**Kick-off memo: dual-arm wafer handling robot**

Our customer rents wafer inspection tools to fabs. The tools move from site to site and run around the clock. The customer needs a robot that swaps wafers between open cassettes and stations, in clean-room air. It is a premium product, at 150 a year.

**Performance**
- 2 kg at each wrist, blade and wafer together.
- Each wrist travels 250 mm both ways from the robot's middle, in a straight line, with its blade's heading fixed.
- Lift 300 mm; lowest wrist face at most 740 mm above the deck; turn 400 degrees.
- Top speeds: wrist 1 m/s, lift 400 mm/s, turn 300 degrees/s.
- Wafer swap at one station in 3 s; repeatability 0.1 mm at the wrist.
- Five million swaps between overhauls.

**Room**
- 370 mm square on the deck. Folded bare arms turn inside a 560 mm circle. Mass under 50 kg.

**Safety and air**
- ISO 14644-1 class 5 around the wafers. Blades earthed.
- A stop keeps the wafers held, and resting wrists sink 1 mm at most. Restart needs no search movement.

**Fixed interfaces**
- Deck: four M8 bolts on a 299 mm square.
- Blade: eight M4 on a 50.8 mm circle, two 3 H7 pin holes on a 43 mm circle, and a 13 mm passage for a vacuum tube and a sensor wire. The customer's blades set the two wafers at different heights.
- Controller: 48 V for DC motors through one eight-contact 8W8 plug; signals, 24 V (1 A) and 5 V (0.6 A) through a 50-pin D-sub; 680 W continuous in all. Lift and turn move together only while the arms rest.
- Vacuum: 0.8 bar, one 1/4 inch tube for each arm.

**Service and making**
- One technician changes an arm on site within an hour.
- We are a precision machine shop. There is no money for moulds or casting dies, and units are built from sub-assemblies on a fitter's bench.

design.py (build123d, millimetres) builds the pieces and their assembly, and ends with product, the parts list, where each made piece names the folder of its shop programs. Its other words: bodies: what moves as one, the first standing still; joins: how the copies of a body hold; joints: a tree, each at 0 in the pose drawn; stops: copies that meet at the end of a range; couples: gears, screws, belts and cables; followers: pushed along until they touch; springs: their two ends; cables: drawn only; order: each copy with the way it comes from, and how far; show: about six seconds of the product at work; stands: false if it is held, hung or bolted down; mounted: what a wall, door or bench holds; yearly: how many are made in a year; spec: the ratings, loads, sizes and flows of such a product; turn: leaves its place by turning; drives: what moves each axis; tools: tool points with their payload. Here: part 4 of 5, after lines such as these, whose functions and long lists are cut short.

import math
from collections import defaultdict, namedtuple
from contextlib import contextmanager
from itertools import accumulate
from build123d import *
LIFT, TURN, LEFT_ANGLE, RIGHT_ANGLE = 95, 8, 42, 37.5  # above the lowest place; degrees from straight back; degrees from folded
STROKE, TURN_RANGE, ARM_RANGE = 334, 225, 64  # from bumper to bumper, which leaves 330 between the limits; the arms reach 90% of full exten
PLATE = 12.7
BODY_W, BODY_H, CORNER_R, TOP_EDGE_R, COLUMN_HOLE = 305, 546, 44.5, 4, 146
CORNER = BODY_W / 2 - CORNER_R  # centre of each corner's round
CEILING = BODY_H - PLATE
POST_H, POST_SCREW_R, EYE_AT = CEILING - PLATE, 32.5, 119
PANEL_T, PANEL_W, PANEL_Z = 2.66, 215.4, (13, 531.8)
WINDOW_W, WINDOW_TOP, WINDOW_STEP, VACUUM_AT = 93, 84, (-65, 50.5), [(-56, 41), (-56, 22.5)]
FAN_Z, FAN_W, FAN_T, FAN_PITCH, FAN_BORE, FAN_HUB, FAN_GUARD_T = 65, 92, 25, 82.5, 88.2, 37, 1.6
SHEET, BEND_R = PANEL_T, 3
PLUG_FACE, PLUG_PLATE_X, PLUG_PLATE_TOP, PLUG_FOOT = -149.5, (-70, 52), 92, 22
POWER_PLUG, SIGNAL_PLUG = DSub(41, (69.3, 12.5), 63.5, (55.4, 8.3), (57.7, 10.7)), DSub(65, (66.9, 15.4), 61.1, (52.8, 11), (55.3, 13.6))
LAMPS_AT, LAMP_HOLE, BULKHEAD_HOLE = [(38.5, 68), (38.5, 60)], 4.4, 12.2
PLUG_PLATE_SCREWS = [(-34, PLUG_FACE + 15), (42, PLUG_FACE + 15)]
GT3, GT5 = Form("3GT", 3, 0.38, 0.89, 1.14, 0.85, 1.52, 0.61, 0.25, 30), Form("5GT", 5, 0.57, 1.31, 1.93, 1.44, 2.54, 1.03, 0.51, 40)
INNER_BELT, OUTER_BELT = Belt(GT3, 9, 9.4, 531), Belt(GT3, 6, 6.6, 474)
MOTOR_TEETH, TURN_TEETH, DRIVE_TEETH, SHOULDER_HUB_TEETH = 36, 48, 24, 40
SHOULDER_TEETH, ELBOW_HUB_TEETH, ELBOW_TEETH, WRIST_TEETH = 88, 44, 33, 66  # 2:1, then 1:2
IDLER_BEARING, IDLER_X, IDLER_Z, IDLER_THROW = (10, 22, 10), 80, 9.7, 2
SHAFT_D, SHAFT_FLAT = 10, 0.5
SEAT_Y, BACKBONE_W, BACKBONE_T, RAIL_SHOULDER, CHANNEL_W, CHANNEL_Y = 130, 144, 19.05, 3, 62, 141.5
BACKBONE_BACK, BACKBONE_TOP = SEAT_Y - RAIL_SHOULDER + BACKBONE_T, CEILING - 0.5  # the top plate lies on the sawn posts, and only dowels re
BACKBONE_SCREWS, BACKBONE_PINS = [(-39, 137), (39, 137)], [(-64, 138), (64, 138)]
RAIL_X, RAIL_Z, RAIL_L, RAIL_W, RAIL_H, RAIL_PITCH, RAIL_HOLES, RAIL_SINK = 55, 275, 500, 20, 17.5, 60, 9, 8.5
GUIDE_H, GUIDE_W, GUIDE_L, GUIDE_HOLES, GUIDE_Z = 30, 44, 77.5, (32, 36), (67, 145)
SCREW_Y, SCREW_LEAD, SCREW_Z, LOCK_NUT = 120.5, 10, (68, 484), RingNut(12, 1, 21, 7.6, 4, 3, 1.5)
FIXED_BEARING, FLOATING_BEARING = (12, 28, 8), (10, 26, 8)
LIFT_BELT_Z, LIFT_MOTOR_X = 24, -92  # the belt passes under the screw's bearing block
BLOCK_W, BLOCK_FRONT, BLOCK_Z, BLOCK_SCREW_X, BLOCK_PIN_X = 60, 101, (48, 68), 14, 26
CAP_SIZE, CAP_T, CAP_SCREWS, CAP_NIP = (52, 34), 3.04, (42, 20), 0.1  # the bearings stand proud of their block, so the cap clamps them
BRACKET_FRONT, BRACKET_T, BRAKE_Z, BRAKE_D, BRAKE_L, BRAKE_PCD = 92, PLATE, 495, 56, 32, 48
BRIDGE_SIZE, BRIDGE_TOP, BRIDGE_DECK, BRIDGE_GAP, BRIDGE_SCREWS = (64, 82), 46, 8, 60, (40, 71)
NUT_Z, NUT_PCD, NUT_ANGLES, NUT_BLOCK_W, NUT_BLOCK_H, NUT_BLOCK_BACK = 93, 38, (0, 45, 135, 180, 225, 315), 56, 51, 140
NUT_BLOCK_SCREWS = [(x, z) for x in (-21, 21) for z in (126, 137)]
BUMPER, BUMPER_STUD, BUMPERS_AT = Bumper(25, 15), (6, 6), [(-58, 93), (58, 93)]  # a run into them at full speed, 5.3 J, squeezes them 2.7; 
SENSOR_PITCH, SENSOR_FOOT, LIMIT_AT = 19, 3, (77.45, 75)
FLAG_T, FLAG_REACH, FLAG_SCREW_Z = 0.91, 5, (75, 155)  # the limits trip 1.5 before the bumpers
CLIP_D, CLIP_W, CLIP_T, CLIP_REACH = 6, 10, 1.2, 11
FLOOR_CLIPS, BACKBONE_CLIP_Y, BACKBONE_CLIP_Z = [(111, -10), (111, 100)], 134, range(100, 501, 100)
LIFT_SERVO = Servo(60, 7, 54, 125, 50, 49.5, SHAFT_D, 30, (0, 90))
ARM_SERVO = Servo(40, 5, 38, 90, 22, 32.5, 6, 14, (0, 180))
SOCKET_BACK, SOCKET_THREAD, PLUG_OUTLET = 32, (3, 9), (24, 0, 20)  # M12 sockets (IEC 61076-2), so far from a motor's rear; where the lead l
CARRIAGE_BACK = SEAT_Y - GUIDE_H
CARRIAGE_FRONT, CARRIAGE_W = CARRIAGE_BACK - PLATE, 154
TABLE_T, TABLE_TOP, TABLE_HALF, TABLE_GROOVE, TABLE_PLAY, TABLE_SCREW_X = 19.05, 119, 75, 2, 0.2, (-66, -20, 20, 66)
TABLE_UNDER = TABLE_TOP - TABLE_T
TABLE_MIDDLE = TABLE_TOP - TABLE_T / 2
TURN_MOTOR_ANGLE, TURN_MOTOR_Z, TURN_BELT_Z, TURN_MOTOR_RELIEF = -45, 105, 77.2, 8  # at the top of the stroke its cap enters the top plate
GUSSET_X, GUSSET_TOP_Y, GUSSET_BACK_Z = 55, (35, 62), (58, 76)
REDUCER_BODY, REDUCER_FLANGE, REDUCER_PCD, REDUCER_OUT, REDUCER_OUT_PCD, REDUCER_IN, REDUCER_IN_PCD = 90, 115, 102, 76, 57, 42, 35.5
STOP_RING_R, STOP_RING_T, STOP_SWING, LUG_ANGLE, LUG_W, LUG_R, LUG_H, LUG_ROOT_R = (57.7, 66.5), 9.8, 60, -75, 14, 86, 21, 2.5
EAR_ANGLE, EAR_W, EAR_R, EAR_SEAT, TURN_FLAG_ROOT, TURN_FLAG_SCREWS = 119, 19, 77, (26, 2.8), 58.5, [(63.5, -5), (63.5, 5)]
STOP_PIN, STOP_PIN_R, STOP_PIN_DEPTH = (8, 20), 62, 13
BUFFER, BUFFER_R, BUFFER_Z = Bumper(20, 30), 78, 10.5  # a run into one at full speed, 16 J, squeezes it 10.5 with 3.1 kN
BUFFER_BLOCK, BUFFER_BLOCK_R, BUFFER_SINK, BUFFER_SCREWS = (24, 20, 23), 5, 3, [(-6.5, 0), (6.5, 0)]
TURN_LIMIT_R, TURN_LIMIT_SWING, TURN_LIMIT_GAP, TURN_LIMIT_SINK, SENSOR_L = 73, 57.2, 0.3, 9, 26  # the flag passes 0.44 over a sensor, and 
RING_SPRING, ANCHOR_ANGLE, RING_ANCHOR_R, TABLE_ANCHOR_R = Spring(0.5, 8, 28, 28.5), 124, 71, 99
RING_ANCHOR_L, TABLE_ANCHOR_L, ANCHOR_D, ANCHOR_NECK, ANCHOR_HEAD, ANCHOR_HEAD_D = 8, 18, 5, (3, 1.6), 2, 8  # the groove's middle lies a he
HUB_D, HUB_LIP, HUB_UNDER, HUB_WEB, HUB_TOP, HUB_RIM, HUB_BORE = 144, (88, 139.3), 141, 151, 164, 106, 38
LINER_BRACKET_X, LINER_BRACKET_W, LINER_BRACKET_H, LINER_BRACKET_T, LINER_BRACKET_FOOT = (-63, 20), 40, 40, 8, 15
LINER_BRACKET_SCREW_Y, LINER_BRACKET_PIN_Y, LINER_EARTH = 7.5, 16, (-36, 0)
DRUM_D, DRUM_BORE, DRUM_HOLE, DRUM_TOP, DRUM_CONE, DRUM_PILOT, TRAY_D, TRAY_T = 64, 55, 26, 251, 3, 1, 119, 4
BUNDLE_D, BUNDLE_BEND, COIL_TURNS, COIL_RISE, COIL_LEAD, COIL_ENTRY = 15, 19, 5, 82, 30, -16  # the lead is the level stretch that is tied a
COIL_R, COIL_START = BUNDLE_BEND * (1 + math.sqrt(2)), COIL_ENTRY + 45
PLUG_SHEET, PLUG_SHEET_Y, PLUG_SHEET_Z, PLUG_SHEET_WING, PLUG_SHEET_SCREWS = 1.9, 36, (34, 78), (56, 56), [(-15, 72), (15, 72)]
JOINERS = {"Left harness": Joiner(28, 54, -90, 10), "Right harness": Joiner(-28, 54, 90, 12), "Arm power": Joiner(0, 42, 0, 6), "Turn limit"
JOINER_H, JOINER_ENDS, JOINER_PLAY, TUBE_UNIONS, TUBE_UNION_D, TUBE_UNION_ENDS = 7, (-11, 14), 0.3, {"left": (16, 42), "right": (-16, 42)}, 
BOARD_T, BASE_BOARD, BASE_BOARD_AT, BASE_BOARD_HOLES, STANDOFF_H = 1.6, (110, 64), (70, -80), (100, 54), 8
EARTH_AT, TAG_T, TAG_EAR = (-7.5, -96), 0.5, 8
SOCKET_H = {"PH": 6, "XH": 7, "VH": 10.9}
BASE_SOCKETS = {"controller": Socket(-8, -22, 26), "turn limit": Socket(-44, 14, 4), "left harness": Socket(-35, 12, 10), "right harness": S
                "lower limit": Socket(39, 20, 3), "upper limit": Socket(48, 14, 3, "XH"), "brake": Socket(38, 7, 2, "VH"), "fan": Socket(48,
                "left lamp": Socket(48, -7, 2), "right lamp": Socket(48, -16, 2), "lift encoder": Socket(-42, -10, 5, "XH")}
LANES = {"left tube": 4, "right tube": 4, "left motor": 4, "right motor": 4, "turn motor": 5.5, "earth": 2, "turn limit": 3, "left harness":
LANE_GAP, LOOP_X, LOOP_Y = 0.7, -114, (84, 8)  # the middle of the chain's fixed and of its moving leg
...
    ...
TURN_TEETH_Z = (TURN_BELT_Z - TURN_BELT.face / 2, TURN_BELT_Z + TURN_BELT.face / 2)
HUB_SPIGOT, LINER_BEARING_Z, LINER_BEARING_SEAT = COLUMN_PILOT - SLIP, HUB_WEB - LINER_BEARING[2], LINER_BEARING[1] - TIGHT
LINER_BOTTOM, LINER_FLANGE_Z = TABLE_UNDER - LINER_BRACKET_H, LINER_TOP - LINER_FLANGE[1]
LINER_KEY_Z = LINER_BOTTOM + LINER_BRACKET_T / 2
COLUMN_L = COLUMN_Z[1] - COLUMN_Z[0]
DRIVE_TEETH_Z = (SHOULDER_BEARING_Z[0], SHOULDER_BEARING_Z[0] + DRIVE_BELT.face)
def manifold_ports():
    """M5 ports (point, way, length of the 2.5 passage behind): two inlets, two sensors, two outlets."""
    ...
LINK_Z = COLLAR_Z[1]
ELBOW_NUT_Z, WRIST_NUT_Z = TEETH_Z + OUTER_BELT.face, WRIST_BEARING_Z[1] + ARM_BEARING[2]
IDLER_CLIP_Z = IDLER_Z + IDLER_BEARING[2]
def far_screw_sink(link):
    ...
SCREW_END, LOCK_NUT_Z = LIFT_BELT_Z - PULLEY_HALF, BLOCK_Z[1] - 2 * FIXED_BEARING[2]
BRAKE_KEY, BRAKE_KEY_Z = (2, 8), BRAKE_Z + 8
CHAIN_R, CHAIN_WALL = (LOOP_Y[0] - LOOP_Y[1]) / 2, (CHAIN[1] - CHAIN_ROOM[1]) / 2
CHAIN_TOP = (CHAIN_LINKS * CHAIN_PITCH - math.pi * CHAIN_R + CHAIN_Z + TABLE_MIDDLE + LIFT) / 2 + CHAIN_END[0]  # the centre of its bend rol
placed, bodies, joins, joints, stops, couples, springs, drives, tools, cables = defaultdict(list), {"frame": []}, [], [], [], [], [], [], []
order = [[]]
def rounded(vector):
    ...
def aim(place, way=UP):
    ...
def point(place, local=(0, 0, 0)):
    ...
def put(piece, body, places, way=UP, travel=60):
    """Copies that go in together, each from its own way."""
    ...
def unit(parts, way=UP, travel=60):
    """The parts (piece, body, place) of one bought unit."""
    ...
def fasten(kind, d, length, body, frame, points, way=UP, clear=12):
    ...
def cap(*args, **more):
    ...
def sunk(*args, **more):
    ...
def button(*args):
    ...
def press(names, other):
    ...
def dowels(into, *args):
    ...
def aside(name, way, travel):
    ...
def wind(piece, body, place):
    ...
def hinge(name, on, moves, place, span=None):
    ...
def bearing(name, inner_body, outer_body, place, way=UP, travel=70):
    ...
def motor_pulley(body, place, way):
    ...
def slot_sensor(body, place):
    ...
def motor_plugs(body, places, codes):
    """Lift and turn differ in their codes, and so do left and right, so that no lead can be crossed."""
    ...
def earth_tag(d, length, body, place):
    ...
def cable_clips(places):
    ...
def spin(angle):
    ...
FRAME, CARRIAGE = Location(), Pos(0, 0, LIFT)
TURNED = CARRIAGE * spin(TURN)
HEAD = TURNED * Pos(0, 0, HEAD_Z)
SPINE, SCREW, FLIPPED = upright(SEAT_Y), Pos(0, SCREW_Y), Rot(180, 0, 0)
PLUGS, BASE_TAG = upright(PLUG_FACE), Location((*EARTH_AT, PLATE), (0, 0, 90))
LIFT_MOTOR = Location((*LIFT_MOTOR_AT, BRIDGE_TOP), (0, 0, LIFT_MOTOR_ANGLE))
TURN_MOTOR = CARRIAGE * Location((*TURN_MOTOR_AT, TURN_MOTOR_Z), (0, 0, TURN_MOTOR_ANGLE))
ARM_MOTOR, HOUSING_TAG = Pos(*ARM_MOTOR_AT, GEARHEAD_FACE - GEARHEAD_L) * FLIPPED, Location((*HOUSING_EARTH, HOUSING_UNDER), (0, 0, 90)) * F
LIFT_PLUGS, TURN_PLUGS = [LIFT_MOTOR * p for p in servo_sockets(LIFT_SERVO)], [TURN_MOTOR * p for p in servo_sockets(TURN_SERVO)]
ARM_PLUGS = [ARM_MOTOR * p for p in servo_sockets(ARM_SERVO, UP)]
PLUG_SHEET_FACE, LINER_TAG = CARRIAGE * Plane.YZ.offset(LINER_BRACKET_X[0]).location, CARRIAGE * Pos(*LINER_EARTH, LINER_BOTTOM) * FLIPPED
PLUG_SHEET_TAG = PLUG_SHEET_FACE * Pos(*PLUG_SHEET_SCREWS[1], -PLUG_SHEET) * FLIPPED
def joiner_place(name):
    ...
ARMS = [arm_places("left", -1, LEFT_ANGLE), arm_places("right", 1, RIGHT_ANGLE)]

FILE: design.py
def fit_lift():
    put("Base plate", "frame", FRAME)
    fasten("Set screw", 6, 12, "frame", FRAME, at(LEVELLING_SCREWS, 12))
    put("Cable cover", "frame", Pos(*CABLE_COVER_AT, PLATE))
    button(3, 6, "frame", FRAME, at(CABLE_COVER_SCREWS, PLATE + FLAG_T))
    with aside("backbone", UP, 40):
        spine, = put("Backbone", "frame", SPINE)
        for end, way in ((PLATE + 6, DOWN), (BACKBONE_TOP - 6, UP)):
            dowels(spine, 5, 12, "frame", FRAME, at(BACKBONE_PINS, end), way)
        dowels(spine, 3, 8, "frame", upright(CHANNEL_Y + 4), at(SUPPORT_PINS, 0))
        put("Rail", "frame", [SPINE * Pos(x, RAIL_Z) for x in (-RAIL_X, RAIL_X)])
        cap(5, 20, "frame", SPINE, at(RAIL_SCREWS, RAIL_H - RAIL_SINK))
        for row in (GUIDES[:2], GUIDES[2:]):
            put("Guide block", "carriage", [CARRIAGE * SPINE * Pos(p) for p in row], BACK, 420)
        with aside("ball screw", FRONT, 70):
            nut_place = CARRIAGE * SCREW * Pos(0, 0, NUT_Z)
            screw, nut = unit([("Ball screw", "lift screw", SCREW), ("Ball nut", "carriage", nut_place)])
            put("Nut block", "carriage", nut_place, travel=330)
            cap(5, 20, "carriage", nut_place, at(NUT_SCREWS, -10), DOWN)
            with aside("fixed bearing", DOWN, 70):
                put("Bearing block", "frame", SCREW * Pos(0, 0, BLOCK_Z[0]))
                for z in (LOCK_NUT_Z, LOCK_NUT_Z + FIXED_BEARING[2]):
                    bearing("Fixed bearing", "lift screw", "frame", SCREW * Pos(0, 0, z))
                put("Bearing cap", "frame", SCREW * Pos(0, 0, BLOCK_Z[1]))
                cap(3, 8, "frame", SCREW, at(corners_of(*CAP_SCREWS), BLOCK_Z[1] + CAP_T))
            put("Lock nut", "lift screw", SCREW * Pos(0, 0, LOCK_NUT_Z) * FLIPPED)
            screw_pulley = motor_pulley("lift screw", SCREW * Pos(0, 0, LIFT_BELT_Z), DOWN)
            bearing("Floating bearing", "lift screw", "frame", SCREW * Pos(0, 0, SCREW_Z[1]))
            put("Circlip", "lift screw", SCREW * Pos(0, 0, SCREW_Z[1] + FLOATING_BEARING[2]), travel=25)
            put("Brake bracket", "frame", SCREW * Pos(0, 0, BRAKE_Z - BRACKET_T))
            put("Brake key", "lift screw", SCREW * Pos(4 - 0.6 * BRAKE_KEY[0], 0, BRAKE_KEY_Z), RIGHT, 10)
            unit([("Brake", "frame", SCREW * Pos(0, 0, BRAKE_Z)), ("Brake rotor", "lift screw", SCREW * Pos(0, 0, BRAKE_Z))])
            cap(3, 40, "frame", SCREW, at(BRAKE_SCREWS, BRAKE_Z + BRAKE_L))
        sunk(5, 12, "frame", upright(BACKBONE_BACK), at(SUPPORT_SCREWS, 0), DOWN)
    cap(6, 20, "frame", FRAME, at(BACKBONE_SCREWS, 6.5), DOWN)
    motor = Location((*LIFT_MOTOR_AT, 0), (0, 0, LIFT_MOTOR_ANGLE))
    rotor = motor * spin(meshed(LIFT_WHEELS, GT3, -LIFT_MOTOR_ANGLE))
    with aside("lift motor", UP, 150):
        put("Motor bridge", "frame", motor * Pos(0, 0, PLATE))
        case, shaft = unit([("Lift motor", "frame", LIFT_MOTOR), ("Lift motor shaft", "lift rotor", rotor * Pos(0, 0, BRIDGE_TOP))])
        cap(4, 12, "frame", motor, at(corners_of(LIFT_SERVO.pitch, LIFT_SERVO.pitch), BRIDGE_TOP + LIFT_SERVO.plate))
        pulley = motor_pulley("lift rotor", rotor * Pos(0, 0, LIFT_BELT_Z), DOWN)
    belt = wind("Lift belt", "frame", SCREW * Location((0, 0, LIFT_BELT_Z), (0, 0, LIFT_MOTOR_ANGLE)))
    put("Washer M5", "frame", [Pos(p) for p in at(BRIDGE_BASE_SCREWS, BRIDGE_TOP)], travel=10)
    cap(5, 45, "frame", FRAME, at(BRIDGE_BASE_SCREWS, BRIDGE_TOP + 1))
    put("Bumper", "frame", facing(at(BUMPERS_AT, PLATE)), travel=20)
    slot_sensor("frame", Pos(*LIMIT_AT, PLATE))
    cable_clips([*map(Pos, at(FLOOR_CLIPS, PLATE)), *(Plane((BACKBONE_W / 2, BACKBONE_CLIP_Y, z), x_dir=FRONT, z_dir=RIGHT).location for z in BACKBONE_CLIP_Z)])
    joints.append({"name": "lift", "type": "slide", "on": "frame", "moves": "carriage", "at": [-RAIL_X, SEAT_Y - 10, GUIDE_Z[0] + LIFT], "axis": list(UP), "range": [-LIFT, STROKE - LIFT]})
    stops.extend({"joint": "lift", "at": end - LIFT, "between": ["Carriage plate-1", bumper]} for end, bumper in ((0, "Bumper-1"), (STROKE, "Bumper-3")))
    hinge("lift screw", "frame", "lift screw", SCREW * Pos(0, 0, LOCK_NUT_Z + 8))
    hinge("lift rotor", "frame", "lift rotor", motor * Pos(0, 0, BRIDGE_TOP))
    couples.append({"follows": "lift screw", "drive": "lift", "ratio": -360 / SCREW_LEAD, "between": [screw, nut], "unit": True})
    couples.append({"follows": "lift rotor", "drive": "lift screw", "ratio": 1, "between": [pulley, screw_pulley], "belt": belt})
    # The lifted 25 kg ask 245 N, and 325 N at 1.1 m/s2; they turn the screw back with 0.35 N m, and the brake holds 1.
    drives.append({"joint": "lift", "by": [case, shaft], "rated": 340, "peak": 1000, "speed": 450, "brake": True})


def fit_base_electrics():
    put("Board spacer", "frame", facing(at(corners_of(*BASE_BOARD_HOLES, BASE_BOARD_AT), PLATE)), travel=15)
    put("Base board", "frame", Pos(*BASE_BOARD_AT, PLATE + STANDOFF_H))
    cap(3, 6, "frame", FRAME, at(corners_of(*BASE_BOARD_HOLES, BASE_BOARD_AT), PLATE + STANDOFF_H + BOARD_T))
    earth_tag(4, 10, "frame", BASE_TAG)
    with aside("connector plate", UP, 100):
        plate, = put("Connector plate", "frame", Pos(0, PLUG_FACE, PLATE))
        for piece, plug in (("Power connector", POWER_PLUG), ("Signal connector", SIGNAL_PLUG)):
            put(piece, "frame", PLUGS * Pos(0, plug.z), travel=20)
            put("Jack screw", "frame", [PLUGS * Pos(p) for p in at(jack_screws(plug), 0.8)], travel=20)
            put("Nut M3", "frame", [PLUGS * p for p in facing(at(jack_screws(plug), -SHEET), DOWN)], travel=12)
        joins.extend([lamp, plate, "snap"] for lamp in put("Vacuum lamp", "frame", [PLUGS * Pos(p) for p in LAMPS_AT], travel=20))
        for place in (PLUGS * Pos(p) for p in VACUUM_AT):
            unit([("Bulkhead union", "frame", place), ("Release collar", "frame", place)], travel=30)
            put("Bulkhead nut", "frame", place * Pos(0, 0, -SHEET) * FLIPPED, travel=20)
    cap(4, 10, "frame", FRAME, at(PLUG_PLATE_SCREWS, PLATE + SHEET))


def fit_carriage():
    plate = CARRIAGE * upright(CARRIAGE_BACK)
    with aside("carriage", UP, 420):
        put("Carriage plate", "carriage", plate)
        table, = put("Carriage table", "carriage", CARRIAGE * Pos(0, 0, TABLE_UNDER), FRONT)
        cap(5, 16, "carriage", plate, at(TABLE_SCREWS, 5.3), DOWN)
        dowels(table, 3, 8, "carriage", CARRIAGE, at(LINER_BRACKET_PINS, TABLE_UNDER + 4), DOWN)
        put("Turn limit sensor", "carriage", [CARRIAGE * Pos(*p, TABLE_TOP - TURN_LIMIT_GAP) for p in TURN_LIMITS], DOWN, 30)
        put("Sensor nut", "carriage", [CARRIAGE * Pos(*p, TABLE_UNDER) * FLIPPED for p in TURN_LIMITS], travel=20)
        put("Gusset", "carriage", [CARRIAGE * Plane((s * GUSSET_X - PLATE / 2, CARRIAGE_FRONT, TABLE_UNDER), x_dir=BACK, z_dir=RIGHT).location for s in (-1, 1)], FRONT)
        cap(5, 16, "carriage", plate, at(GUSSET_BACK_SCREWS, 5.3), DOWN)
        cap(5, 20, "carriage", CARRIAGE, at(GUSSET_TOP_SCREWS, TABLE_TOP - 8))
        flag = CARRIAGE * Plane.YZ.offset(CARRIAGE_W / 2).location
        put("Lift flag", "carriage", flag, travel=20)
        button(3, 6, "carriage", flag, [(CARRIAGE_BACK - PLATE / 2, z, FLAG_T) for z in FLAG_SCREW_Z])
    order[-1][-1] = {"put": ["@carriage"], "path": [[0, -12, 0], [0, 0, 420]]}
    for screw in at(GUIDE_SCREWS, PLATE - 5.7):
        cap(5, 12, "carriage", plate, [screw])
    cap(5, 16, "carriage", plate, at(NUT_BLOCK_SCREWS, PLATE - 5.3))


def fit_chain():
    guide, arm = upright(CABLE_GUIDE_Y), CARRIAGE * upright(LOOP_Y[1] + CHAIN[1] / 2)
    put("Cable guide", "frame", Pos(LOOP_X, CABLE_GUIDE_Y, PLATE))
    cap(4, 10, "frame", FRAME, at(CABLE_GUIDE_SCREWS, PLATE + SHEET))
    unit([("Energy chain fixed end", "frame", Pos(LOOP_X, CABLE_GUIDE_Y, CHAIN_Z)), ("Energy chain moving end", "carriage", CARRIAGE * Pos(LOOP_X, LOOP_Y[1] + CHAIN[1] / 2, TABLE_MIDDLE))], UP, 230)
    sunk(3, 8, "frame", guide, [(LOOP_X + x, CHAIN_Z, CHAIN_WALL) for x in FIXED_END_SCREWS])
    put("Nut M3", "frame", [guide * p for p in facing([(LOOP_X + x, CHAIN_Z, -SHEET) for x in FIXED_END_SCREWS], DOWN)], travel=12)
    sunk(3, 8, "carriage", arm, [(LOOP_X + x, TABLE_MIDDLE, CHAIN_WALL) for x in MOVING_END_SCREWS])

def fit_turn_stop(table):
    flag, anchors = table * Location((0, 0, EAR_SEAT[1]), EAR_ANGLE) * FLIPPED, (table * spin(LUG_ANGLE) * Pos(*RING_ANCHOR, STOP_RING_T), table * Pos(TABLE_ANCHOR))
    with aside("stop ring", UP, 40):
        ring, = put("Stop ring", "stop ring", table * spin(LUG_ANGLE))
        put("Turn flag", "stop ring", flag, travel=10)
        sunk(3, 8, "stop ring", flag, at(TURN_FLAG_SCREWS, SHEET - 0.1))
        put("Ring anchor", "stop ring", anchors[0], travel=15)
    put("Keeper", "carriage", [table * Pos(p) for p in KEEPERS], travel=25)
    put("Table anchor", "carriage", anchors[1], travel=15)
    near, far = (Vector(point(place, (0, 0, length - ANCHOR_HEAD))) for place, length in zip(anchors, (RING_ANCHOR_L, TABLE_ANCHOR_L)))
    hooked = Plane(near, x_dir=(far - near).cross(Vector(UP)), z_dir=far - near).location * Pos(0, 0, -(ANCHOR_NECK[0] + RING_SPRING.wire) / 2)
    spring, = put("Ring spring", "carriage", hooked, FRONT, 20)
    springs.append({"copy": spring, "from": ["stop ring", point(hooked)], "to": ["carriage", point(hooked, (0, 0, SPRING_FITTED))]})
    for sign, place in zip((-1, 1), BUFFER_BLOCKS):
        mount = table * place * Pos(0, 0, -BUFFER_SINK)
        with aside(f"buffer {sign + 2}", UP, 40):
            put("Buffer block", "carriage", mount)
            buffer, = put("Buffer", "carriage", mount * facing([(0, -BUFFER_BLOCK[1] / 2, BUFFER_SINK + BUFFER_Z)], FRONT)[0], travel=20)
        cap(5, 25, "carriage", mount, at(BUFFER_SCREWS, BUFFER_SINK - TABLE_T), DOWN)
        stops.append({"joint": "stop ring", "at": sign * STOP_SWING, "between": [ring, buffer]})
    hinge("stop ring", "carriage", "stop ring", table * Pos(0, 0, STOP_RING_T / 2), (-STOP_SWING, STOP_SWING))
    return ring


def fit_liner():
    """Liner, drum and coil go down the column as one. The bracket comes up over their short ends, which are then plugged in."""
    with aside("liner", UP, COLUMN_L + 120):
        put("Cable liner", "carriage", CARRIAGE)
        put("Coil drum", "carriage", CARRIAGE, travel=20)
        cap(3, 10, "carriage", CARRIAGE, at(DRUM_SCREWS, TRAY_TOP), clear=DRUM_TOP - TRAY_TOP)
    with aside("liner bracket", DOWN, 50):
        put("Liner bracket", "carriage", CARRIAGE)
        earth_tag(4, 6, "carriage", LINER_TAG)
    cap(5, 45, "carriage", CARRIAGE, at(LINER_BRACKET_SCREWS, LINER_BOTTOM + 5.3), DOWN)
    cap(3, 8, "carriage", CARRIAGE, [(LINER_BRACKET_X[1], 0, LINER_KEY_Z)], RIGHT)
    with aside("plug plate", LEFT, 30):
        plate, = put("Plug plate", "carriage", PLUG_SHEET_FACE * Pos(0, 0, -PLUG_SHEET))
        for place in (PLUG_SHEET_FACE * Pos(p) for p in TUBE_UNIONS.values()):
            put("Tube union", "carriage", place * spin(30), travel=25)
            put("Tube union nut", "carriage", place * Location((0, 0, -PLUG_SHEET), 30) * FLIPPED, travel=20)
        sockets = {name: put(f"{name} socket", "carriage", joiner_place(name), DOWN, 15)[0] for name in JOINERS}
    button(4, 10, "carriage", PLUG_SHEET_FACE, at(PLUG_SHEET_SCREWS[:1], -PLUG_SHEET), DOWN)
    earth_tag(4, 10, "carriage", PLUG_SHEET_TAG)
    for name, socket in sockets.items():
        joins.extend([[socket, plate, "snap"], [*put(f"{name} plug", "carriage", joiner_place(name), travel=10), socket, "snap"]])


def fit_turn():
    table, lifted = CARRIAGE * Pos(0, 0, TABLE_TOP), CARRIAGE
    with aside("reducer", UP, 80):
        _, output, wave = unit([("Reducer housing", "carriage", table), ("Reducer output", "column", table * spin(TURN)), ("Reducer input shaft", "turn input", table)])
        wheel, = put("Turn pulley", "turn input", lifted, DOWN)
        cap(3, 16, "turn input", lifted, at(circle_of(REDUCER_IN_PCD, 6), TURN_TEETH_Z[0]), DOWN)
    cap(4, 16, "carriage", table, at(circle_of(REDUCER_PCD, 12), 9))
    rotor = TURN_MOTOR * spin(meshed(TURN_WHEELS, GT3, -TURN_MOTOR_ANGLE))
    with aside("turn motor", UP, 80):
        case, shaft = unit([("Turn motor", "carriage", TURN_MOTOR), ("Turn motor shaft", "turn rotor", rotor)])
        pulley = motor_pulley("turn rotor", rotor * Pos(0, 0, TURN_BELT_Z - TURN_MOTOR_Z), DOWN)
    cap(4, 10, "carriage", CARRIAGE, at(TURN_MOTOR_SCREWS, TABLE_UNDER), DOWN, clear=35)
    motor_plugs("carriage", TURN_PLUGS, "LA")
    belt = wind("Turn belt", "carriage", CARRIAGE * Location((0, 0, TURN_BELT_Z), (0, 0, TURN_MOTOR_ANGLE)))
    ring = fit_turn_stop(table)
    with aside("column", UP, 100):
        hub, = put("Turn hub", "column", TURNED)
        pin, = put("Stop pin", "column", TURNED * Pos(*STOP_PIN_AT, HUB_UNDER + STOP_PIN_DEPTH) * FLIPPED, travel=30)
        _, outer = bearing("Liner bearing", "carriage", "column", TURNED * Pos(0, 0, LINER_BEARING_Z), travel=30)
        press([pin, outer], hub)
        dowels(hub, 3, 8, "column", TURNED, at(HUB_PIN, COLUMN_Z[0] - 5))
        column, = put("Column", "column", TURNED * Pos(0, 0, COLUMN_Z[0]))
        cap(4, 25, "column", TURNED, at(HUB_SCREWS, HUB_UNDER + 4.4), DOWN)
        dowels(column, *HEAD_PIN, "column", HEAD, at(HEAD_PINS, HOUSING_UNDER + HEAD_PIN_PROUD - HEAD_PIN[1]))
    cap(4, 16, "column", TURNED, at(circle_of(REDUCER_OUT_PCD, 12), HUB_WEB), clear=COLUMN_L + 20)  # a long driver reaches them down the column
    fit_liner()
    hinge("turn", "carriage", "column", table * Pos(0, 0, 12), (-TURN_RANGE - TURN, TURN_RANGE - TURN))
    hinge("turn input", "carriage", "turn input", table)
    hinge("turn rotor", "carriage", "turn rotor", TURN_MOTOR)
    couples.append({"follows": "turn input", "drive": "turn", "ratio": -50, "between": [wave, output], "unit": True})
    couples.append({"follows": "turn rotor", "drive": "turn input", "ratio": TURN_TEETH / MOTOR_TEETH, "between": [pulley, wheel], "belt": belt})
    # The motor puts 1.03 N m on the reducer, and 1.97 at the current limit; the reducer's own drag takes 0.56 of that.
    # Folded and loaded, with the drive's own inertia, 0.8 kg m2 ask 21 N m at 1500 degrees/s2.
    drives.append({"joint": "turn", "by": [case, shaft], "rated": 23, "peak": 66, "speed": 360})
    return [{"joint": "stop ring", "between": [ring, pin], "pushed": True}]


def fit_frame():
    motor_plugs("frame", LIFT_PLUGS, "TB")
    put("Corner post", "frame", [spin(a) * Pos(CORNER, CORNER, PLATE) for a in QUARTERS])
    cap(5, 16, "frame", FRAME, at(CORNER_SCREWS, 5.3), DOWN)
    with aside("top plate", UP, 140):
        put("Top plate", "frame", Pos(0, 0, CEILING))
        put("Bumper", "frame", facing(at(BUMPERS_AT, CEILING), DOWN), travel=20)
        slot_sensor("frame", Pos(*LIMIT_AT, CEILING) * FLIPPED)
    cap(5, 16, "frame", FRAME, at(CORNER_SCREWS, BODY_H - 5.3))
    button(5, 10, "frame", FRAME, at(corners_of(2 * EYE_AT, 2 * EYE_AT), BODY_H))
    put("Column flange", "column", HEAD * Pos(0, 0, -SKIRT_GAP))
    cap(4, 12, "column", HEAD, at(COLUMN_SCREWS, HOUSING_UNDER - 4.4))


MANIFOLD_PLACE = HEAD * Plane((0, HANGER_Y + SHEET, MANIFOLD_Z), x_dir=LEFT, z_dir=BACK).location
COLUMN_BOARD_PLACE = HEAD * upright(HANGER_Y + SHEET - 10) * Pos(0, COLUMN_BOARD_Z)


def fit_hanger():
    sheet = HEAD * upright(HANGER_Y)
    with aside("hanger", DOWN, 160):
        hanger, = put("Hanger", "column", HEAD * Pos(0, HANGER_Y, HOUSING_UNDER))
        press(put("Clinch standoff", "column", [sheet * Pos(p) for p in at(corners_of(*COLUMN_BOARD_HOLES, (0, COLUMN_BOARD_Z)), -SHEET)], DOWN, 15), hanger)
    cap(4, 8, "column", HEAD, at(HANGER_SCREWS, HOUSING_UNDER - SHEET), DOWN)
    with aside("manifold", aim(MANIFOLD_PLACE), 70):
        put("Manifold", "column", MANIFOLD_PLACE)
        ports = [MANIFOLD_PLACE * facing([p], way)[0] for p, way, _ in manifold_ports()]
        put("Inlet fitting", "column", ports[:2], travel=15)
        put("Vacuum sensor", "column", ports[2:4], travel=15)
        put("Outlet fitting", "column", ports[4:], travel=15)
        put("Valve", "column", [MANIFOLD_PLACE * Pos(p) for p in at(VALVES, MANIFOLD[2])])
        cap(3, 16, "column", MANIFOLD_PLACE, at(MANIFOLD_VALVE_SCREWS, MANIFOLD[2] + 10))
    cap(3, 8, "column", MANIFOLD_PLACE, at(MANIFOLD_SCREWS, -SHEET), DOWN)
    put("Column board", "column", COLUMN_BOARD_PLACE, travel=40)
    cap(3, 6, "column", COLUMN_BOARD_PLACE, at(corners_of(*COLUMN_BOARD_HOLES), BOARD_T))


def fit_arm_drive(arm, hub, belt):
    side, output_body, rotor_body = arm.name, f"{arm.name} gear", f"{arm.name} rotor"
    gear, motor, plate_t = arm.side * Pos(*ARM_MOTOR_AT, GEARHEAD_FACE), arm.side * ARM_MOTOR, HOUSING_UNDER - GEARHEAD_FACE
    turned, rotor = gear * spin(DRIVE_ANGLE + meshed(DRIVE_WHEELS, GT5, arm.sign * arm.angle - DRIVE_ANGLE)), gear * spin(90)
    with aside(f"{side} drive", DOWN, 60):
        _, output, wave = unit([("Gearhead housing", "column", gear), ("Gearhead output", output_body, turned), ("Gearhead wave generator", rotor_body, rotor)])
        case, shaft = unit([(f"{side.title()} arm motor", "column", motor), (f"{side.title()} arm motor shaft", rotor_body, motor * spin(-90))])
        cap(3, 10, "column", motor, at(corners_of(ARM_SERVO.pitch, ARM_SERVO.pitch), ARM_SERVO.plate))
        fasten("Set screw", 3, 4, rotor_body, rotor, [(ARM_SERVO.shaft / 2 - SHAFT_FLAT + 4, 0, GEARHEAD_SET_Z)], RIGHT, clear=25)
        put("Drive plate", "column", gear, travel=20)
        sunk(4, 12, "column", gear, at(GEARHEAD_SCREWS, plate_t - 0.1))
        pulley, = put("Drive pulley", output_body, turned * Pos(0, 0, -GEARHEAD_FACE), travel=20)
        cap(3, 25, output_body, turned, at(circle_of(GEARHEAD_OUT_PCD, 6), DRIVE_TEETH_Z[1] - 3.6 - GEARHEAD_FACE))
    put("Washer M4", "column", [gear * p for p in facing(at(DRIVE_SCREWS, 0), DOWN)], travel=10)
    cap(4, 16, "column", gear, at(DRIVE_SCREWS, -0.8), DOWN)
    earth_tag(4, 6, "column", arm.side * HOUSING_TAG)
    hinge(f"{side} gear", "column", output_body, gear)
    hinge(f"{side} rotor", "column", rotor_body, motor)
    couples.append({"follows": f"{side} gear", "drive": f"{side} shoulder", "ratio": SHOULDER_HUB_TEETH / DRIVE_TEETH, "between": [pulley, hub], "belt": belt})
    couples.append({"follows": f"{side} rotor", "drive": f"{side} gear", "ratio": -50, "between": [wave, output], "unit": True})
    # Limited for the gearhead's tilt; 2 kg at 7.6 m/s2 ask 6.5 N m. At the amplifier's limit, 1.4 A x 0.1 N m/A x 50 x 0.7 = 4.9 N m pull the drive belt with 257 N of its 480,
    # and a blocked blade the inner belt with 195 N of its 270. Each run of the drive belt is set to 140 N.
    drives.append({"joint": f"{side} shoulder", "by": [case, shaft], "rated": 8.2, "peak": 8.2, "speed": 200})


def fit_hub(joint, kind, heights, fixed, moving, place, hub_place, belt_name, belt_place):
    """A hub takes its two bearings, their spacer and its belt on the bench, where the mesh is in view. They go down the post together, before anything tightens the belt."""
    with aside(f"{moving} hub", UP, 70):
        hub, = put(f"{joint} hub", moving, hub_place)
        rings = [bearing(kind, fixed, moving, place * Pos(0, 0, heights[0]), DOWN, 20)]
        put(f"{joint} spacer", fixed, place * Pos(0, 0, heights[0] + ARM_BEARING[2]))
        rings.append(bearing(kind, fixed, moving, place * Pos(0, 0, heights[1]), UP, 20))
        belt, = put(belt_name, fixed, belt_place, DOWN, 20)
    joins.extend([outer, hub, "glue"] for _, outer in rings)
    return hub, belt


def fit_shoulder(arm, housing):
    moving, hub_place = f"{arm.name} inner link", arm.inner * Pos(0, 0, -LINK_Z)
    dowels(housing, 3, 8, "column", arm.shoulder, at(SHOULDER_POST_PIN, SHOULDER_POST_FLANGE[0] - 3.5))
    put("Shoulder post", "column", arm.shoulder)
    sunk(4, 12, "column", arm.shoulder, at(SHOULDER_POST_SCREWS, HOUSING_UNDER), DOWN)
    hub, belt = fit_hub("Shoulder", "Shoulder bearing", SHOULDER_BEARING_Z, "column", moving, arm.shoulder, hub_place,
                        f"{arm.name.title()} drive belt", arm.shoulder * Location((0, 0, DRIVE_BELT_Z), (0, 0, DRIVE_ANGLE)))
    dowels(hub, 3, 12, moving, hub_place, [(0, INNER.pcd / 2, COLLAR_WEB - 5.5)])
    return hub, belt


def fit_link(arm, link, piece, body, place, post_piece):
    """A link is built aside with its far post, and screwed to the hub under it."""
    far = place * Pos(LINK, 0)
    with aside(f"{arm.name} {piece.lower()}", UP, 60):
        put(piece, body, place)
        with aside(f"{arm.name} {post_piece.lower()}", UP, 60):
            dowels(*put(post_piece, body, far), 3, 8, body, far, at(ARM_POST_PIN, ARM_POST_FLANGE[1]), DOWN)
        sunk(3, 8, body, far, at(ARM_POST_SCREWS, 0), DOWN)
        earth_tag(3, 4, body, place * Pos(*LINK_EARTH, LINK_FLOOR))
    cap(link.screw, 16 if link is INNER else 10, body, place, at(circle_of(link.pcd, 6), LINK_FLOOR))


def fit_idlers(wheels, body, place, joint, hub, belt):
    """The idlers go in last, so the belt has 6 or more of slack until then."""
    for run, centre in zip(("first", "second"), idlers(wheels)):
        idler, roller_body = place * Pos(centre), f"{body} {run} idler"
        with aside(roller_body, UP, 40):
            put("Idler stud", body, idler)
            _, roller = bearing("Idler bearing", body, roller_body, idler * Pos(0, 0, IDLER_Z), travel=30)
            put("Circlip", body, idler * Pos(0, 0, IDLER_CLIP_Z), travel=20)
        hinge(roller_body, body, roller_body, idler * Pos(0, 0, IDLER_Z + IDLER_BEARING[2] / 2))
        couples.append({"follows": roller_body, "drive": joint, "between": [roller, hub], "belt": belt, "crossed": True})
    sunk(4, 12, body, place, at(idler_screws(wheels), 0), DOWN)


def fit_fixed_pulley(joint, nut, nut_z, shaft_d, body, place):
    put("Key", body, place * Pos(shaft_d / 2 - 0.6 * KEY_SIZE[0], 0, KEY_Z), RIGHT, 6)
    pulley, = put(f"{joint} pulley", body, place, travel=40)
    put(nut, body, place * Pos(0, 0, nut_z), travel=20)
    return pulley


def fit_cover(link, piece, body, place):
    near, far = cover_screws(link)
    put(piece, body, place, travel=40)
    cap(3, 8, body, place, at(near, link.height - 3.6))
    cap(3, link.far_screw_l, body, place, at(far, far_screw_sink(link)), DOWN)


def fit_arm(arm):
    side, title, turn_now = arm.name, arm.name.title(), arm.sign * arm.angle
    inner, outer, wrist = f"{side} inner link", f"{side} outer link", f"{side} wrist"
    elbow, span = arm.inner * Pos(LINK, 0), (-ARM_RANGE - turn_now, ARM_RANGE - turn_now)
    hinge(f"{side} shoulder", "column", inner, arm.shoulder * Pos(0, 0, 36), span)
    hinge(f"{side} elbow", inner, outer, elbow * Pos(0, 0, 25), [-2 * a for a in span])
    hinge(f"{side} wrist", outer, wrist, arm.wrist * Pos(0, 0, 18), span)
    put("Collar", inner, arm.inner * Pos(0, 0, -LINK_Z))
    fit_link(arm, INNER, "Inner link", inner, arm.inner, "Elbow post")
    shoulder_pulley = fit_fixed_pulley("Shoulder", "Shoulder nut", SHOULDER_NUT_Z, SHOULDER_BEARING[0], "column", arm.shoulder * Pos(0, 0, LINK_Z))
    elbow_hub, belt = fit_hub("Elbow", "Arm bearing", ELBOW_BEARING_Z, inner, outer, elbow, arm.outer * Pos(0, 0, -OUTER_Z), f"{title} inner belt", arm.inner * Pos(0, 0, TEETH_Z + INNER_BELT.face / 2))
    # Each link carries its belt round a pulley that is keyed to the body before it, so the next joint turns the other way.
    couples.append({"follows": f"{side} elbow", "drive": f"{side} shoulder", "ratio": -SHOULDER_TEETH / ELBOW_HUB_TEETH, "between": [elbow_hub, shoulder_pulley], "belt": belt})
    fit_idlers(INNER_WHEELS, inner, arm.inner, f"{side} elbow", elbow_hub, belt)
    dowels(elbow_hub, 3, 8, outer, arm.outer, [(0, OUTER.pcd / 2, -4)])
    fit_cover(INNER, "Inner cover", inner, arm.inner)
    fit_link(arm, OUTER, "Outer link", outer, arm.outer, "Wrist post")
    elbow_pulley = fit_fixed_pulley("Elbow", "Arm nut", ELBOW_NUT_Z, ARM_BEARING[0], inner, elbow * Pos(0, 0, OUTER_Z))
    wrist_hub, belt = fit_hub("Wrist", "Arm bearing", WRIST_BEARING_Z, outer, wrist, arm.outer * Pos(LINK, 0), arm.wrist, f"{title} outer belt", arm.outer * Pos(0, 0, TEETH_Z + OUTER_BELT.face / 2))
    couples.append({"follows": f"{side} wrist", "drive": f"{side} elbow", "ratio": -ELBOW_TEETH / WRIST_TEETH, "between": [wrist_hub, elbow_pulley], "belt": belt})
    put("Arm nut", outer, arm.outer * Pos(LINK, 0, WRIST_NUT_Z), travel=20)
    fit_idlers(OUTER_WHEELS, outer, arm.outer, f"{side} wrist", wrist_hub, belt)
    dowels(wrist_hub, 3, 8, wrist, arm.wrist, at(WRIST_HUB_PIN, FLANGE_Z[0] - 4))
    flange, = put("Wrist flange", wrist, arm.wrist, travel=30)
    cap(3, 10, wrist, arm.wrist, at(WRIST_SCREWS, FLANGE_Z[1] - 3.3))
    fit_cover(OUTER, "Outer cover", outer, arm.outer)
    tools.append({"on": flange, "at": point(arm.wrist, (0, 0, FLANGE_Z[1])), "payload_kg": 2})


def fit_head():
    with aside("head", UP, 320):
        housing, = put("Shoulder housing", "column", HEAD)
        for arm, shoulder in [(arm, fit_shoulder(arm, housing)) for arm in ARMS]:
            fit_arm_drive(arm, *shoulder)
        fit_hanger()
        for arm in ARMS:
            motor_plugs("column", [arm.side * place for place in ARM_PLUGS], "TB" if arm.sign > 0 else "LA")
        press(put("Arm stop pin", "column", [HEAD * Pos(p) for p in at(ARM_STOPS, HOUSING_H - ARM_STOP_DEPTH)], travel=30), housing)
        put("Housing lid", "column", HEAD * Pos(0, 0, HOUSING_H))
        cap(3, 12, "column", HEAD, at(LID_SCREWS, LID_TOP - 3.5))
    for screw in at(HEAD_SCREWS, 5.1 - SKIRT_GAP):
        cap(5, 12, "column", HEAD, [screw], DOWN)
    for arm in ARMS:
        fit_arm(arm)


def fit_panels():
    front, right, back, left = (spin(a) * upright(PANEL_T - BODY_W / 2) for a in QUARTERS)
    fan = right * Pos(0, FAN_Z, -FAN_GUARD_T) * FLIPPED
    with aside("fan panel", RIGHT, 70):
        put("Fan panel", "frame", right)
        put("Fan guard", "frame", fan * Pos(0, 0, -FAN_GUARD_T), travel=20)
        unit([("Fan frame", "frame", fan), ("Fan rotor", "fan", fan)])
        put("Fan guard", "frame", fan * Pos(0, 0, FAN_T), travel=20)
        button(4, 35, "frame", right, at(FAN_SCREWS, PANEL_T))
        put("Nut M4", "frame", [fan * Pos(p) for p in at(corners_of(FAN_PITCH, FAN_PITCH), FAN_T + FAN_GUARD_T)], travel=15)
    put("Plain panel", "frame", [back, left])
    put("Front panel", "frame", front)
    for place in (front, right, back, left):
        sunk(3, 8, "frame", place, at(PANEL_SCREWS[place is front:], PANEL_T))
    put("Earth washer", "frame", front * Pos(*PANEL_SCREWS[0], PANEL_T), travel=10)
    button(3, 8, "frame", front, at(PANEL_SCREWS[:1], PANEL_T + 0.8))
    # The fan runs on its own motor whenever there is 24 V, and is no axis. The guard behind the panel keeps fingers out of it, and the inner one cables.
    joints.append({"name": "fan", "type": "hinge", "on": "frame", "moves": "fan", "at": point(fan, (0, 0, 10)), "axis": list(RIGHT)})


fit_lift()
fit_base_electrics()
fit_carriage()
fit_chain()
followers = fit_turn()
fit_frame()
fit_head()
fit_panels()


# ---- Cables and tubes

POWER_CABLE, SIGNAL_CABLE, TUBE, WIRE, EARTH = "black rubber", "grey plastic", "white plastic", "black plastic", "green plastic"
TWO_WIRES, SENSOR_WIRES, PIN_PITCH, LINK_EARTH_D = ("red", "black"), ("brown", "blue", "black"), 2, 1.2
BEND, LANE_BEND_R, TRENCH_Z = 3.2, 18, PLATE - TRENCH_DEPTH / 2  # a bend's radius in diameters
# Six lines go up to the head laid round the earth wire, under a PTFE spiral wrap. From the plug plate on, the harnesses are of fine high-flex cable.
Laid = namedtuple("Laid", "angle d z")  # its place in the ring, its diameter, and the height at which it crosses to the liner
BUNDLE = {"right tube": Laid(-90, 4, 42), "right motor": Laid(-30, 4, 42), "left motor": Laid(30, 4, 42), "left tube": Laid(90, 4, 42),
          "left harness": Laid(150, 4.5, 50), "right harness": Laid(210, 4.5, 50), "earth": Laid(0, 2, 55)}
BUNDLE_R, BUNDLE_MOUTH_R, BUNDLE_LAY, WRAP_D, WRAP_TURNS = 4.5, 7.5, 3, 0.7, 60
COIL_END = 360 * COIL_TURNS + TURN + math.degrees(math.asin(sum(HANGER_TIE_Y) / 2 / COIL_R)) + COIL_LEAD / 2
BASE_BOARD_PLACE = Pos(*BASE_BOARD_AT, PLATE + STANDOFF_H)
CONTACT_PAIRS = {name: (k - 1.5) * 2 * 6.35 for k, name in enumerate(("lift motor", "left motor", "right motor", "turn motor"))}


def rounded_way(d, *legs):
    """The way through the corners of legs (body, place, corners), each corner rounded; a fourth number is that corner's own radius."""
    corners = [(body, Vector(point(place, tuple(p)[:3]))) for body, place, points in legs for p in points]
    radii = [(*p, BEND * d)[3] for _, _, points in legs for p in points]
    ways = [(b - a).normalized() for (_, a), (_, b) in zip(corners, corners[1:])]
    through = [(*corners[0], ways[0])]
    for (body, corner), radius, a, b in zip(corners[1:], radii[1:], ways, ways[1:]):
        half = math.radians(a.get_angle(b)) / 2
        reach = radius * math.tan(half)
        arc = [(corner - a * reach, a), (corner + (b - a).normalized() * reach * math.tan(half / 2), (a + b).normalized()), (corner + b * reach, b)] if half > 0.1 else [(corner, (a + b).normalized())]
        through += [(body, *p) for p in arc]
    return [*through, (*corners[-1], ways[-1])]


def route(d, finish, *legs, tail=()):
    cables.append({"d": d, "finish": finish, "through": [[body, rounded(p), rounded(way)] for body, p, way in [*rounded_way(d, *legs), *tail]]})


def cable_tie(body, place, radius):
    cables.append({"d": 1.6, "finish": TUBE, "through": [[body, point(place, (*polar(radius, a), 0)), aim(place, (*polar(1, a + 90), 0))] for a in range(0, 361, 60)]})


def flat_tie(body, place, width, low, high):
    """A tie round lines that lie side by side along x, between two values of y."""
    corners = [(0, low), (width / 2, low), (width / 2, high), (-width / 2, high), (-width / 2, low), (0, low)]
    route(1, TUBE, (body, place, at(corners, 0)))


def beside(corners, row, offset):
    """The corners of a line that starts so far along row from these, and stays square to their run round each corner."""
    ways = [(Vector(b) - Vector(a)).normalized() for a, b in zip(corners, corners[1:])]
    spreads = [Vector(row)]
    for before, after in zip(ways, ways[1:]):
        spreads.append(spreads[-1] - (before + after) * spreads[-1].dot(after) / (1 + before.dot(after)))
    mitres = [spreads[0], *[spread - before * spread.dot(after) / (1 + before.dot(after)) for spread, before, after in zip(spreads, ways, ways[1:])], spreads[-1]]
    return [Vector(p) + mitre * offset for p, mitre in zip(corners, mitres)]


def wires(colours, row, leg):
    """Single wires side by side, each from its own pin of a socket whose pins lie along row."""
    body, place, corners = leg
    for k, colour in enumerate(colours):
        route(1.1, f"{colour} plastic", (body, place, beside(corners, row, PIN_PITCH * (k - (len(colours) - 1) / 2))))


def on_frame(*corners):
    return "frame", FRAME, corners

def on_carriage(*corners):
    return "carriage", CARRIAGE, corners


def on_head(*corners):
    return "column", HEAD, corners


def from_base_socket(name, z):
    x, y, top = point(BASE_BOARD_PLACE, (*BASE_SOCKETS[name][:2], BOARD_T + SOCKET_H[BASE_SOCKETS[name].series]))
    return (x, y, top), (x, y, z)


def from_column_socket(name, side, d):
    x, y, _, series = COLUMN_SOCKETS[name]
    face = HANGER_Y + SHEET - 10 - BOARD_T - SOCKET_H[RIGHT_SERIES.get(name, series) if side > 0 else series]
    return (side * x, face, COLUMN_BOARD_Z + y), (side * x, face - BEND * d - 1, COLUMN_BOARD_Z + y)


def from_power_plug(name):
    return CONTACT_PAIRS[name], PLUG_FACE + 7, POWER_PLUG.z


def into_plug(body, place, run):
    """The last straight of a lead, into a motor's angled plug."""
    return body, place, [Vector(PLUG_OUTLET) + (run, 0, 0), PLUG_OUTLET]


def on_ear(sign, d):
    """Where a wire lies on one of a tag's two ears."""
    return sign * TAG_EAR, 0, TAG_T + d / 2


def through_clips(side, top):
    """The corners of one of the two cables that share the clips, from the base board's edge up to a height."""
    lift, ((x, first), (_, last)) = CLIP_D / 2 + CLIP_T, FLOOR_CLIPS
    edge = BACKBONE_W / 2 + lift, BACKBONE_CLIP_Y + CLIP_REACH
    return beside([(x - CLIP_REACH, first - 18, PLATE + lift), (x - CLIP_REACH, last + 16, PLATE + lift), (*edge, 55), (*edge, top)], RIGHT, side * CLIP_D / 4)


def lead_base():
    inside, (power, encoder) = PLUG_FACE + 7, LIFT_PLUGS
    route(5.5, POWER_CABLE, on_frame(from_power_plug("lift motor"), (CONTACT_PAIRS["lift motor"], -124, POWER_PLUG.z)), into_plug("frame", power, 48))
    route(4, SIGNAL_CABLE, on_frame(*from_base_socket("lift encoder", 62)), into_plug("frame", encoder, 53))
    x, y, top = point(BASE_BOARD_PLACE, (*BASE_SOCKETS["controller"][:2], BOARD_T + 9))
    route(6, SIGNAL_CABLE, on_frame((0, inside, SIGNAL_PLUG.z), (0, -122, SIGNAL_PLUG.z), (x, y, SIGNAL_PLUG.z - 8), (x, y, top)))
    x, z = 4 - SIGNAL_PLUG.shell[0] / 2, PLATE + TAG_T + 1
    route(2, EARTH, on_frame((x, inside, SIGNAL_PLUG.z), (x, -133, SIGNAL_PLUG.z), (-12.7, -133, 50), (-12.7, -133, z + 4), (EARTH_AT[0], -118, z)), ("frame", BASE_TAG, [on_ear(-1, 2)]))
    for k, (name, (x, z)) in enumerate(zip(("left lamp", "right lamp"), LAMPS_AT)):
        end, above = from_base_socket(name, z - 20)
        wires(TWO_WIRES, BACK, on_frame(end, above, (above[0] + 6 - 12 * k, -122, above[2]), (x, -130, above[2] + 12), (x, PLUG_FACE + 10, z)))
    fan_x = BODY_W / 2 - PANEL_T - FAN_GUARD_T - FAN_T / 2
    wires(TWO_WIRES, BACK, on_frame(*from_base_socket("fan", 38), (fan_x, -64, 38), (fan_x, -64, FAN_Z), (fan_x, 0.2 - FAN_W / 2, FAN_Z)))
    (x, y), low, high = LIMIT_AT, PLATE + 4.5, CEILING - 4.5
    wires(SENSOR_WIRES, BACK, on_frame(*from_base_socket("lower limit", 36), (x - 4.5, -25, 36), (x - 4.5, 15, low), (x - 4.5, y - 3.5, low)))
    route(3, SIGNAL_CABLE, on_frame(*from_base_socket("upper limit", 44), (114, -42, 44), *through_clips(1, high), (x + 8, 115, high), (x + 4.5, 92, high), (x + 4.5, y + 3.5, high)))
    *clipped, corner = through_clips(-1, high)
    route(3, POWER_CABLE, on_frame(*from_base_socket("brake", 48), (101, -44, 48), *clipped, corner, (corner.X, SCREW_Y, high), (42, SCREW_Y, high), (BRAKE_D / 2, SCREW_Y, BRAKE_Z + BRAKE_L - 3)))


def lane(name):
    """How far a line lies from the middle of the chain."""
    widths, k = [d + LANE_GAP for d in LANES.values()], list(LANES).index(name)
    return sum(widths[:k]) + widths[k] / 2 - sum(widths) / 2


def into_trench(name, *places):
    """Corners (y, z) over a line's lane, the last of them on the trench's floor."""
    return [(TRENCH[0][0] + lane(name), *p) for p in places]


def over_the_bend(x, out=0):
    """The two corners of the chain's bend, so far outside its middle."""
    (back, front), r = LOOP_Y, CHAIN_R + out
    return (x, back + out, CHAIN_TOP + r, r), (x, front - out, CHAIN_TOP + r, r - 0.5)


def lay_chain():
    (back, front), plate = LOOP_Y, (CHAIN[0] - CHAIN_ROOM[0]) / 2
    for x in (LOOP_X + s * (CHAIN[0] - plate) / 2 for s in (-1, 1)):
        for out in (k * (CHAIN[1] - plate) / 4 for k in range(-2, 3)):
            route(plate, "black plastic", on_frame((x, back + out, CHAIN_Z + CHAIN_END[0]), *over_the_bend(x, out)), on_carriage((x, front - out, TABLE_MIDDLE + CHAIN_END[0])))


def through_chain(name, start):
    """From start along the trench, up the guide and through the chain, to the comb on the carriage."""
    aside, (back, front) = lane(name), LOOP_Y
    x, y = LOOP_X + aside, TRENCH[1][1] + aside
    trench = [(*p, TRENCH_Z, LANE_BEND_R) for p in ((TRENCH[0][0] + aside, y), (x, y), (x, back))]
    return on_frame(*start, *trench, (x, back, CHAIN_Z), *over_the_bend(x)), on_carriage((x, front, TABLE_MIDDLE), (x, front, TABLE_MIDDLE - CHAIN_END[1]))


def from_base_board(name):
    return [*from_base_socket(name, 52), *into_trench(name, (-34, 40), (-8, TRENCH_Z))]


def coil_place(angle):
    """A place on the coil, its z along the bundle and its y toward the axis. The coil draws out when the head is lifted off."""
    rise = min(1, max(0, (angle - COIL_START - COIL_LEAD) / (COIL_END - COIL_START - 2 * COIL_LEAD)))
    return spin(angle) * Plane((COIL_R, 0, COIL_Z[0] + COIL_RISE * rise), x_dir=DOWN, z_dir=BACK).location


def bundle_places():
    """Up the liner, out through the drum's window, round the coil, and back to the axis by the same two bends, which never flex."""
    r, count = BUNDLE_BEND, round((COIL_END - COIL_START) / COIL_LEAD)
    bend = [Pos(r, 0, -r) * Rot(0, a, 0) * Pos(-r, 0) for a in range(0, 91, 30)]
    end = [spin(-45) * place for place in (*bend, *(Pos(r, r) * spin(a) * Pos(-r, -r) * bend[-1] for a in range(27, 135, 27)))]
    return [*(Location((0, 0, COIL_Z[0]), COIL_START) * place for place in end), *(coil_place(COIL_START + (COIL_END - COIL_START) * k / count) for k in range(count + 1)),
            *(Location((0, 0, COIL_Z[1]), COIL_END) * FLIPPED * place * Rot(0, 180, 0) for place in end[::-1])]


def smooth_way(body, place, points):
    """The points between the first and the last, each with the way of the arc through it and its neighbours."""
    return [(body, point(place, b), aim(place, ((b - a) / (b - a).length ** 2 + (c - b) / (c - b).length ** 2).normalized())) for a, b, c in zip(points, points[1:], points[2:])]


def in_ring(name, r, angle=0):
    return polar(r * (name != "earth"), BUNDLE[name].angle + angle)


def up_the_column(name, finish, start, leaves, *onward):
    """From under the liner through the bundle, which ends a quarter turn on; the line leaves it at that height, along these legs."""
    places, (_, d, z) = bundle_places(), BUNDLE[name]
    along = [0, *accumulate((b.position - a.position).length for a, b in zip(places, places[1:]))]
    lay = 360 * BUNDLE_LAY + (TURN + 90 - COIL_END - 45 - 180 + COIL_ENTRY) % 360 - 360
    laid = [(place * Pos(in_ring(name, BUNDLE_R, lay * gone / along[-1] - COIL_ENTRY))).position for place, gone in zip(places, along)]
    mouth, top = in_ring(name, BUNDLE_MOUTH_R), in_ring(name, BUNDLE_R, 90)
    route(d, finish, on_carriage(*start, (*mouth, z), (*mouth, 85), (laid[0].X, laid[0].Y, 140), laid[0]),
          tail=smooth_way("carriage", CARRIAGE, laid) + rounded_way(d, on_head((*top, laid[-1].Z - HEAD_Z), (*top, leaves)), *onward))


def wrap_coil():
    count = 5 * WRAP_TURNS
    strand = [(coil_place(COIL_START + (COIL_END - COIL_START) * k / count) * Pos(polar((BUNDLE_D - WRAP_D) / 2, 72 * k))).position for k in range(-1, count + 2)]
    cables.append({"d": WRAP_D, "finish": TUBE, "through": [list(p) for p in smooth_way("carriage", CARRIAGE, strand)]})


def behind_plug_plate(name, start, bend_z, y, z, end):
    """Through the chain, and down to a socket or union of the plug plate."""
    x = LOOP_X + lane(name)
    return *through_chain(name, start), on_carriage((x, LOOP_Y[1], bend_z), (x, y, z), (LINER_BRACKET_X[0] + end, y, z))


def from_plug_plate(y, z, end):
    return [(LINER_BRACKET_X[0] + end + run, y, z) for run in (0, 8)]


def lead_turn():
    front, (power, encoder) = LOOP_Y[1], TURN_PLUGS
    start = [from_power_plug("turn motor"), (CONTACT_PAIRS["turn motor"], -122, POWER_PLUG.z), *into_trench("turn motor", (-84, 36), (-48, TRENCH_Z))]
    route(5.5, POWER_CABLE, *through_chain("turn motor", start), on_carriage((LOOP_X + lane("turn motor"), front, 74), (LOOP_X + lane("turn motor") + 14, -28, 74), (-45, -45, 78)),
          into_plug("carriage", power, 69))
    route(4, SIGNAL_CABLE, *through_chain("turn encoder", from_base_board("turn encoder")), on_carriage((LOOP_X + lane("turn encoder"), front, 79), (-68, -28, 84), (-35, -45, 85), (15, -130, 85)),
          into_plug("carriage", encoder, 62))
    (y, z, *_), (first, second) = JOINERS["Turn limit"], at(TURN_LIMITS, TABLE_TOP - TURN_LIMIT_GAP - SENSOR_L)
    route(3, SIGNAL_CABLE, *behind_plug_plate("turn limit", from_base_board("turn limit"), 88, y, z, JOINER_ENDS[0]))
    route(3, SIGNAL_CABLE, on_carriage(from_plug_plate(y, z - 1.5, JOINER_ENDS[1])[0], (-5, y, z - 1.5), (*first[:2], 70), first))
    route(3, SIGNAL_CABLE, on_carriage(from_plug_plate(y, z + 1.5, JOINER_ENDS[1])[0], (-34, y, z + 1.5), (-34, 41, 65), (-76, 41, 65), (-76, 28, 82), (*second[:2], 82), second))


def lead_earth():
    (x, y), z, tag, ear = LINER_EARTH, LINER_BOTTOM - TAG_T - 1, ARMS[1].side * HOUSING_TAG, point(CARRIAGE.inverse() * PLUG_SHEET_TAG, (-TAG_EAR, 0, TAG_T))
    start = [point(BASE_TAG, on_ear(1, 2)), *into_trench("earth", (-76, PLATE + 1.5), (-62, TRENCH_Z))]
    route(2, EARTH, *behind_plug_plate("earth", start, 86, *ear[1:], ear[0] - LINER_BRACKET_X[0]))
    onward = on_head((16, -16, HANGER_BOTTOM - 16), (57, -15, HANGER_BOTTOM + 5), (57, -14, -60)), ("column", tag, [(TAG_EAR, 0, 20), (TAG_EAR, 0, TAG_T)])
    up_the_column("earth", EARTH, [(x + TAG_EAR, y, z), (x + 14, y, z)], HANGER_BOTTOM - 22, *onward)


def up_the_shoulder(arm, y):
    return "column", arm.side, [(SHOULDER_X - 3, y, -12), (SHOULDER_X - 3, y, HOUSING_FLOOR)]


def along_inner_link(arm, y):
    """Out of the hollow post, over the pulley on it, down to the link's floor and in under the next hub."""
    low = LINK_FLOOR + 1.8
    return f"{arm.name} inner link", arm.inner, [(-4, y, 5), (-4, y, 28), (55, y, 28), (105, y, low), (LINK + 4.6, y, low), (LINK + 4.6, y, 20)]


def along_outer_link(arm, y):
    low = LINK_FLOOR + 1.8
    return f"{arm.name} outer link", arm.outer, [(-4.6, y, 8), (-4.6, y, 23), (30, y, 23), (100, y, low), (LINK + 3.8, y, low), (LINK + 3.8, y, 20)]


def through_arm(arm, y):
    return up_the_shoulder(arm, y), along_inner_link(arm, y), along_outer_link(arm, y)


def hank(arm, width, aside):
    """The spare length on a wrist, wound in a figure of eight from low to high."""
    low, high, *loose_end = HANKS[arm.name]
    middle, half = (Vector(low) + Vector(high)) / 2, (Vector(high) - Vector(low)) / 2
    normal = half.cross(Vector(UP)).normalized()
    across = normal.cross(half).normalized() * width
    turns = [math.radians(a) for a in range(-30, 241 if loose_end else 301, 30)]
    coil = [(middle + half * math.sin(t) - across * math.sin(2 * t) + normal * (aside + 1.7 * math.cos(t)), half * math.cos(t) - across * 2 * math.cos(2 * t) - normal * 1.7 * math.sin(t)) for t in turns]
    coil += [(Vector(p) + normal * aside, Vector(loose_end[1]) - Vector(loose_end[0])) for p in loose_end]
    return [(f"{arm.name} wrist", point(arm.wrist, p), aim(arm.wrist, way.normalized())) for p, way in coil]


HANKS = {"left": ((3, 10, 35.3), (-6.5, -19, 50), (6, 12, 37), (11, 15, 42.5)), "right": ((2.5, 4, 43.5), (-11, -23, 59.5))}


def tie_hank(arm):
    low, high = map(Vector, HANKS[arm.name][:2])
    cable_tie(f"{arm.name} wrist", arm.wrist * Plane((low + high) / 2, z_dir=high - low).location, 4.6)


def earth_arm(arm):
    """From the housing's tag to the tag on each link's floor, and on to the wrist."""
    d, y, (x, _), z = LINK_EARTH_D, -3.2, LINK_EARTH, LINK_FLOOR + TAG_T + LINK_EARTH_D / 2
    before = ("column", arm.side * HOUSING_TAG, [(-TAG_EAR, 0, TAG_T), (-TAG_EAR, 0, 20)]), up_the_shoulder(arm, y)
    for body, place, corners in (along_inner_link(arm, y), along_outer_link(arm, y)):
        route(d, WIRE, *before, (body, place, [*corners[:2], (x - TAG_EAR, y, corners[1][2]), (x - TAG_EAR, 0, z + 6), (x - TAG_EAR, 0, z)]))
        before = (body, place, [(x + TAG_EAR, 0, z), (x + 20, 0, z), (x + 32, y, z), *corners[-2:]]),
    route(d, WIRE, *before, (f"{arm.name} wrist", arm.wrist, [(-1, -2, FLANGE_Z[1])]), tail=hank(arm, 2.5, -2))
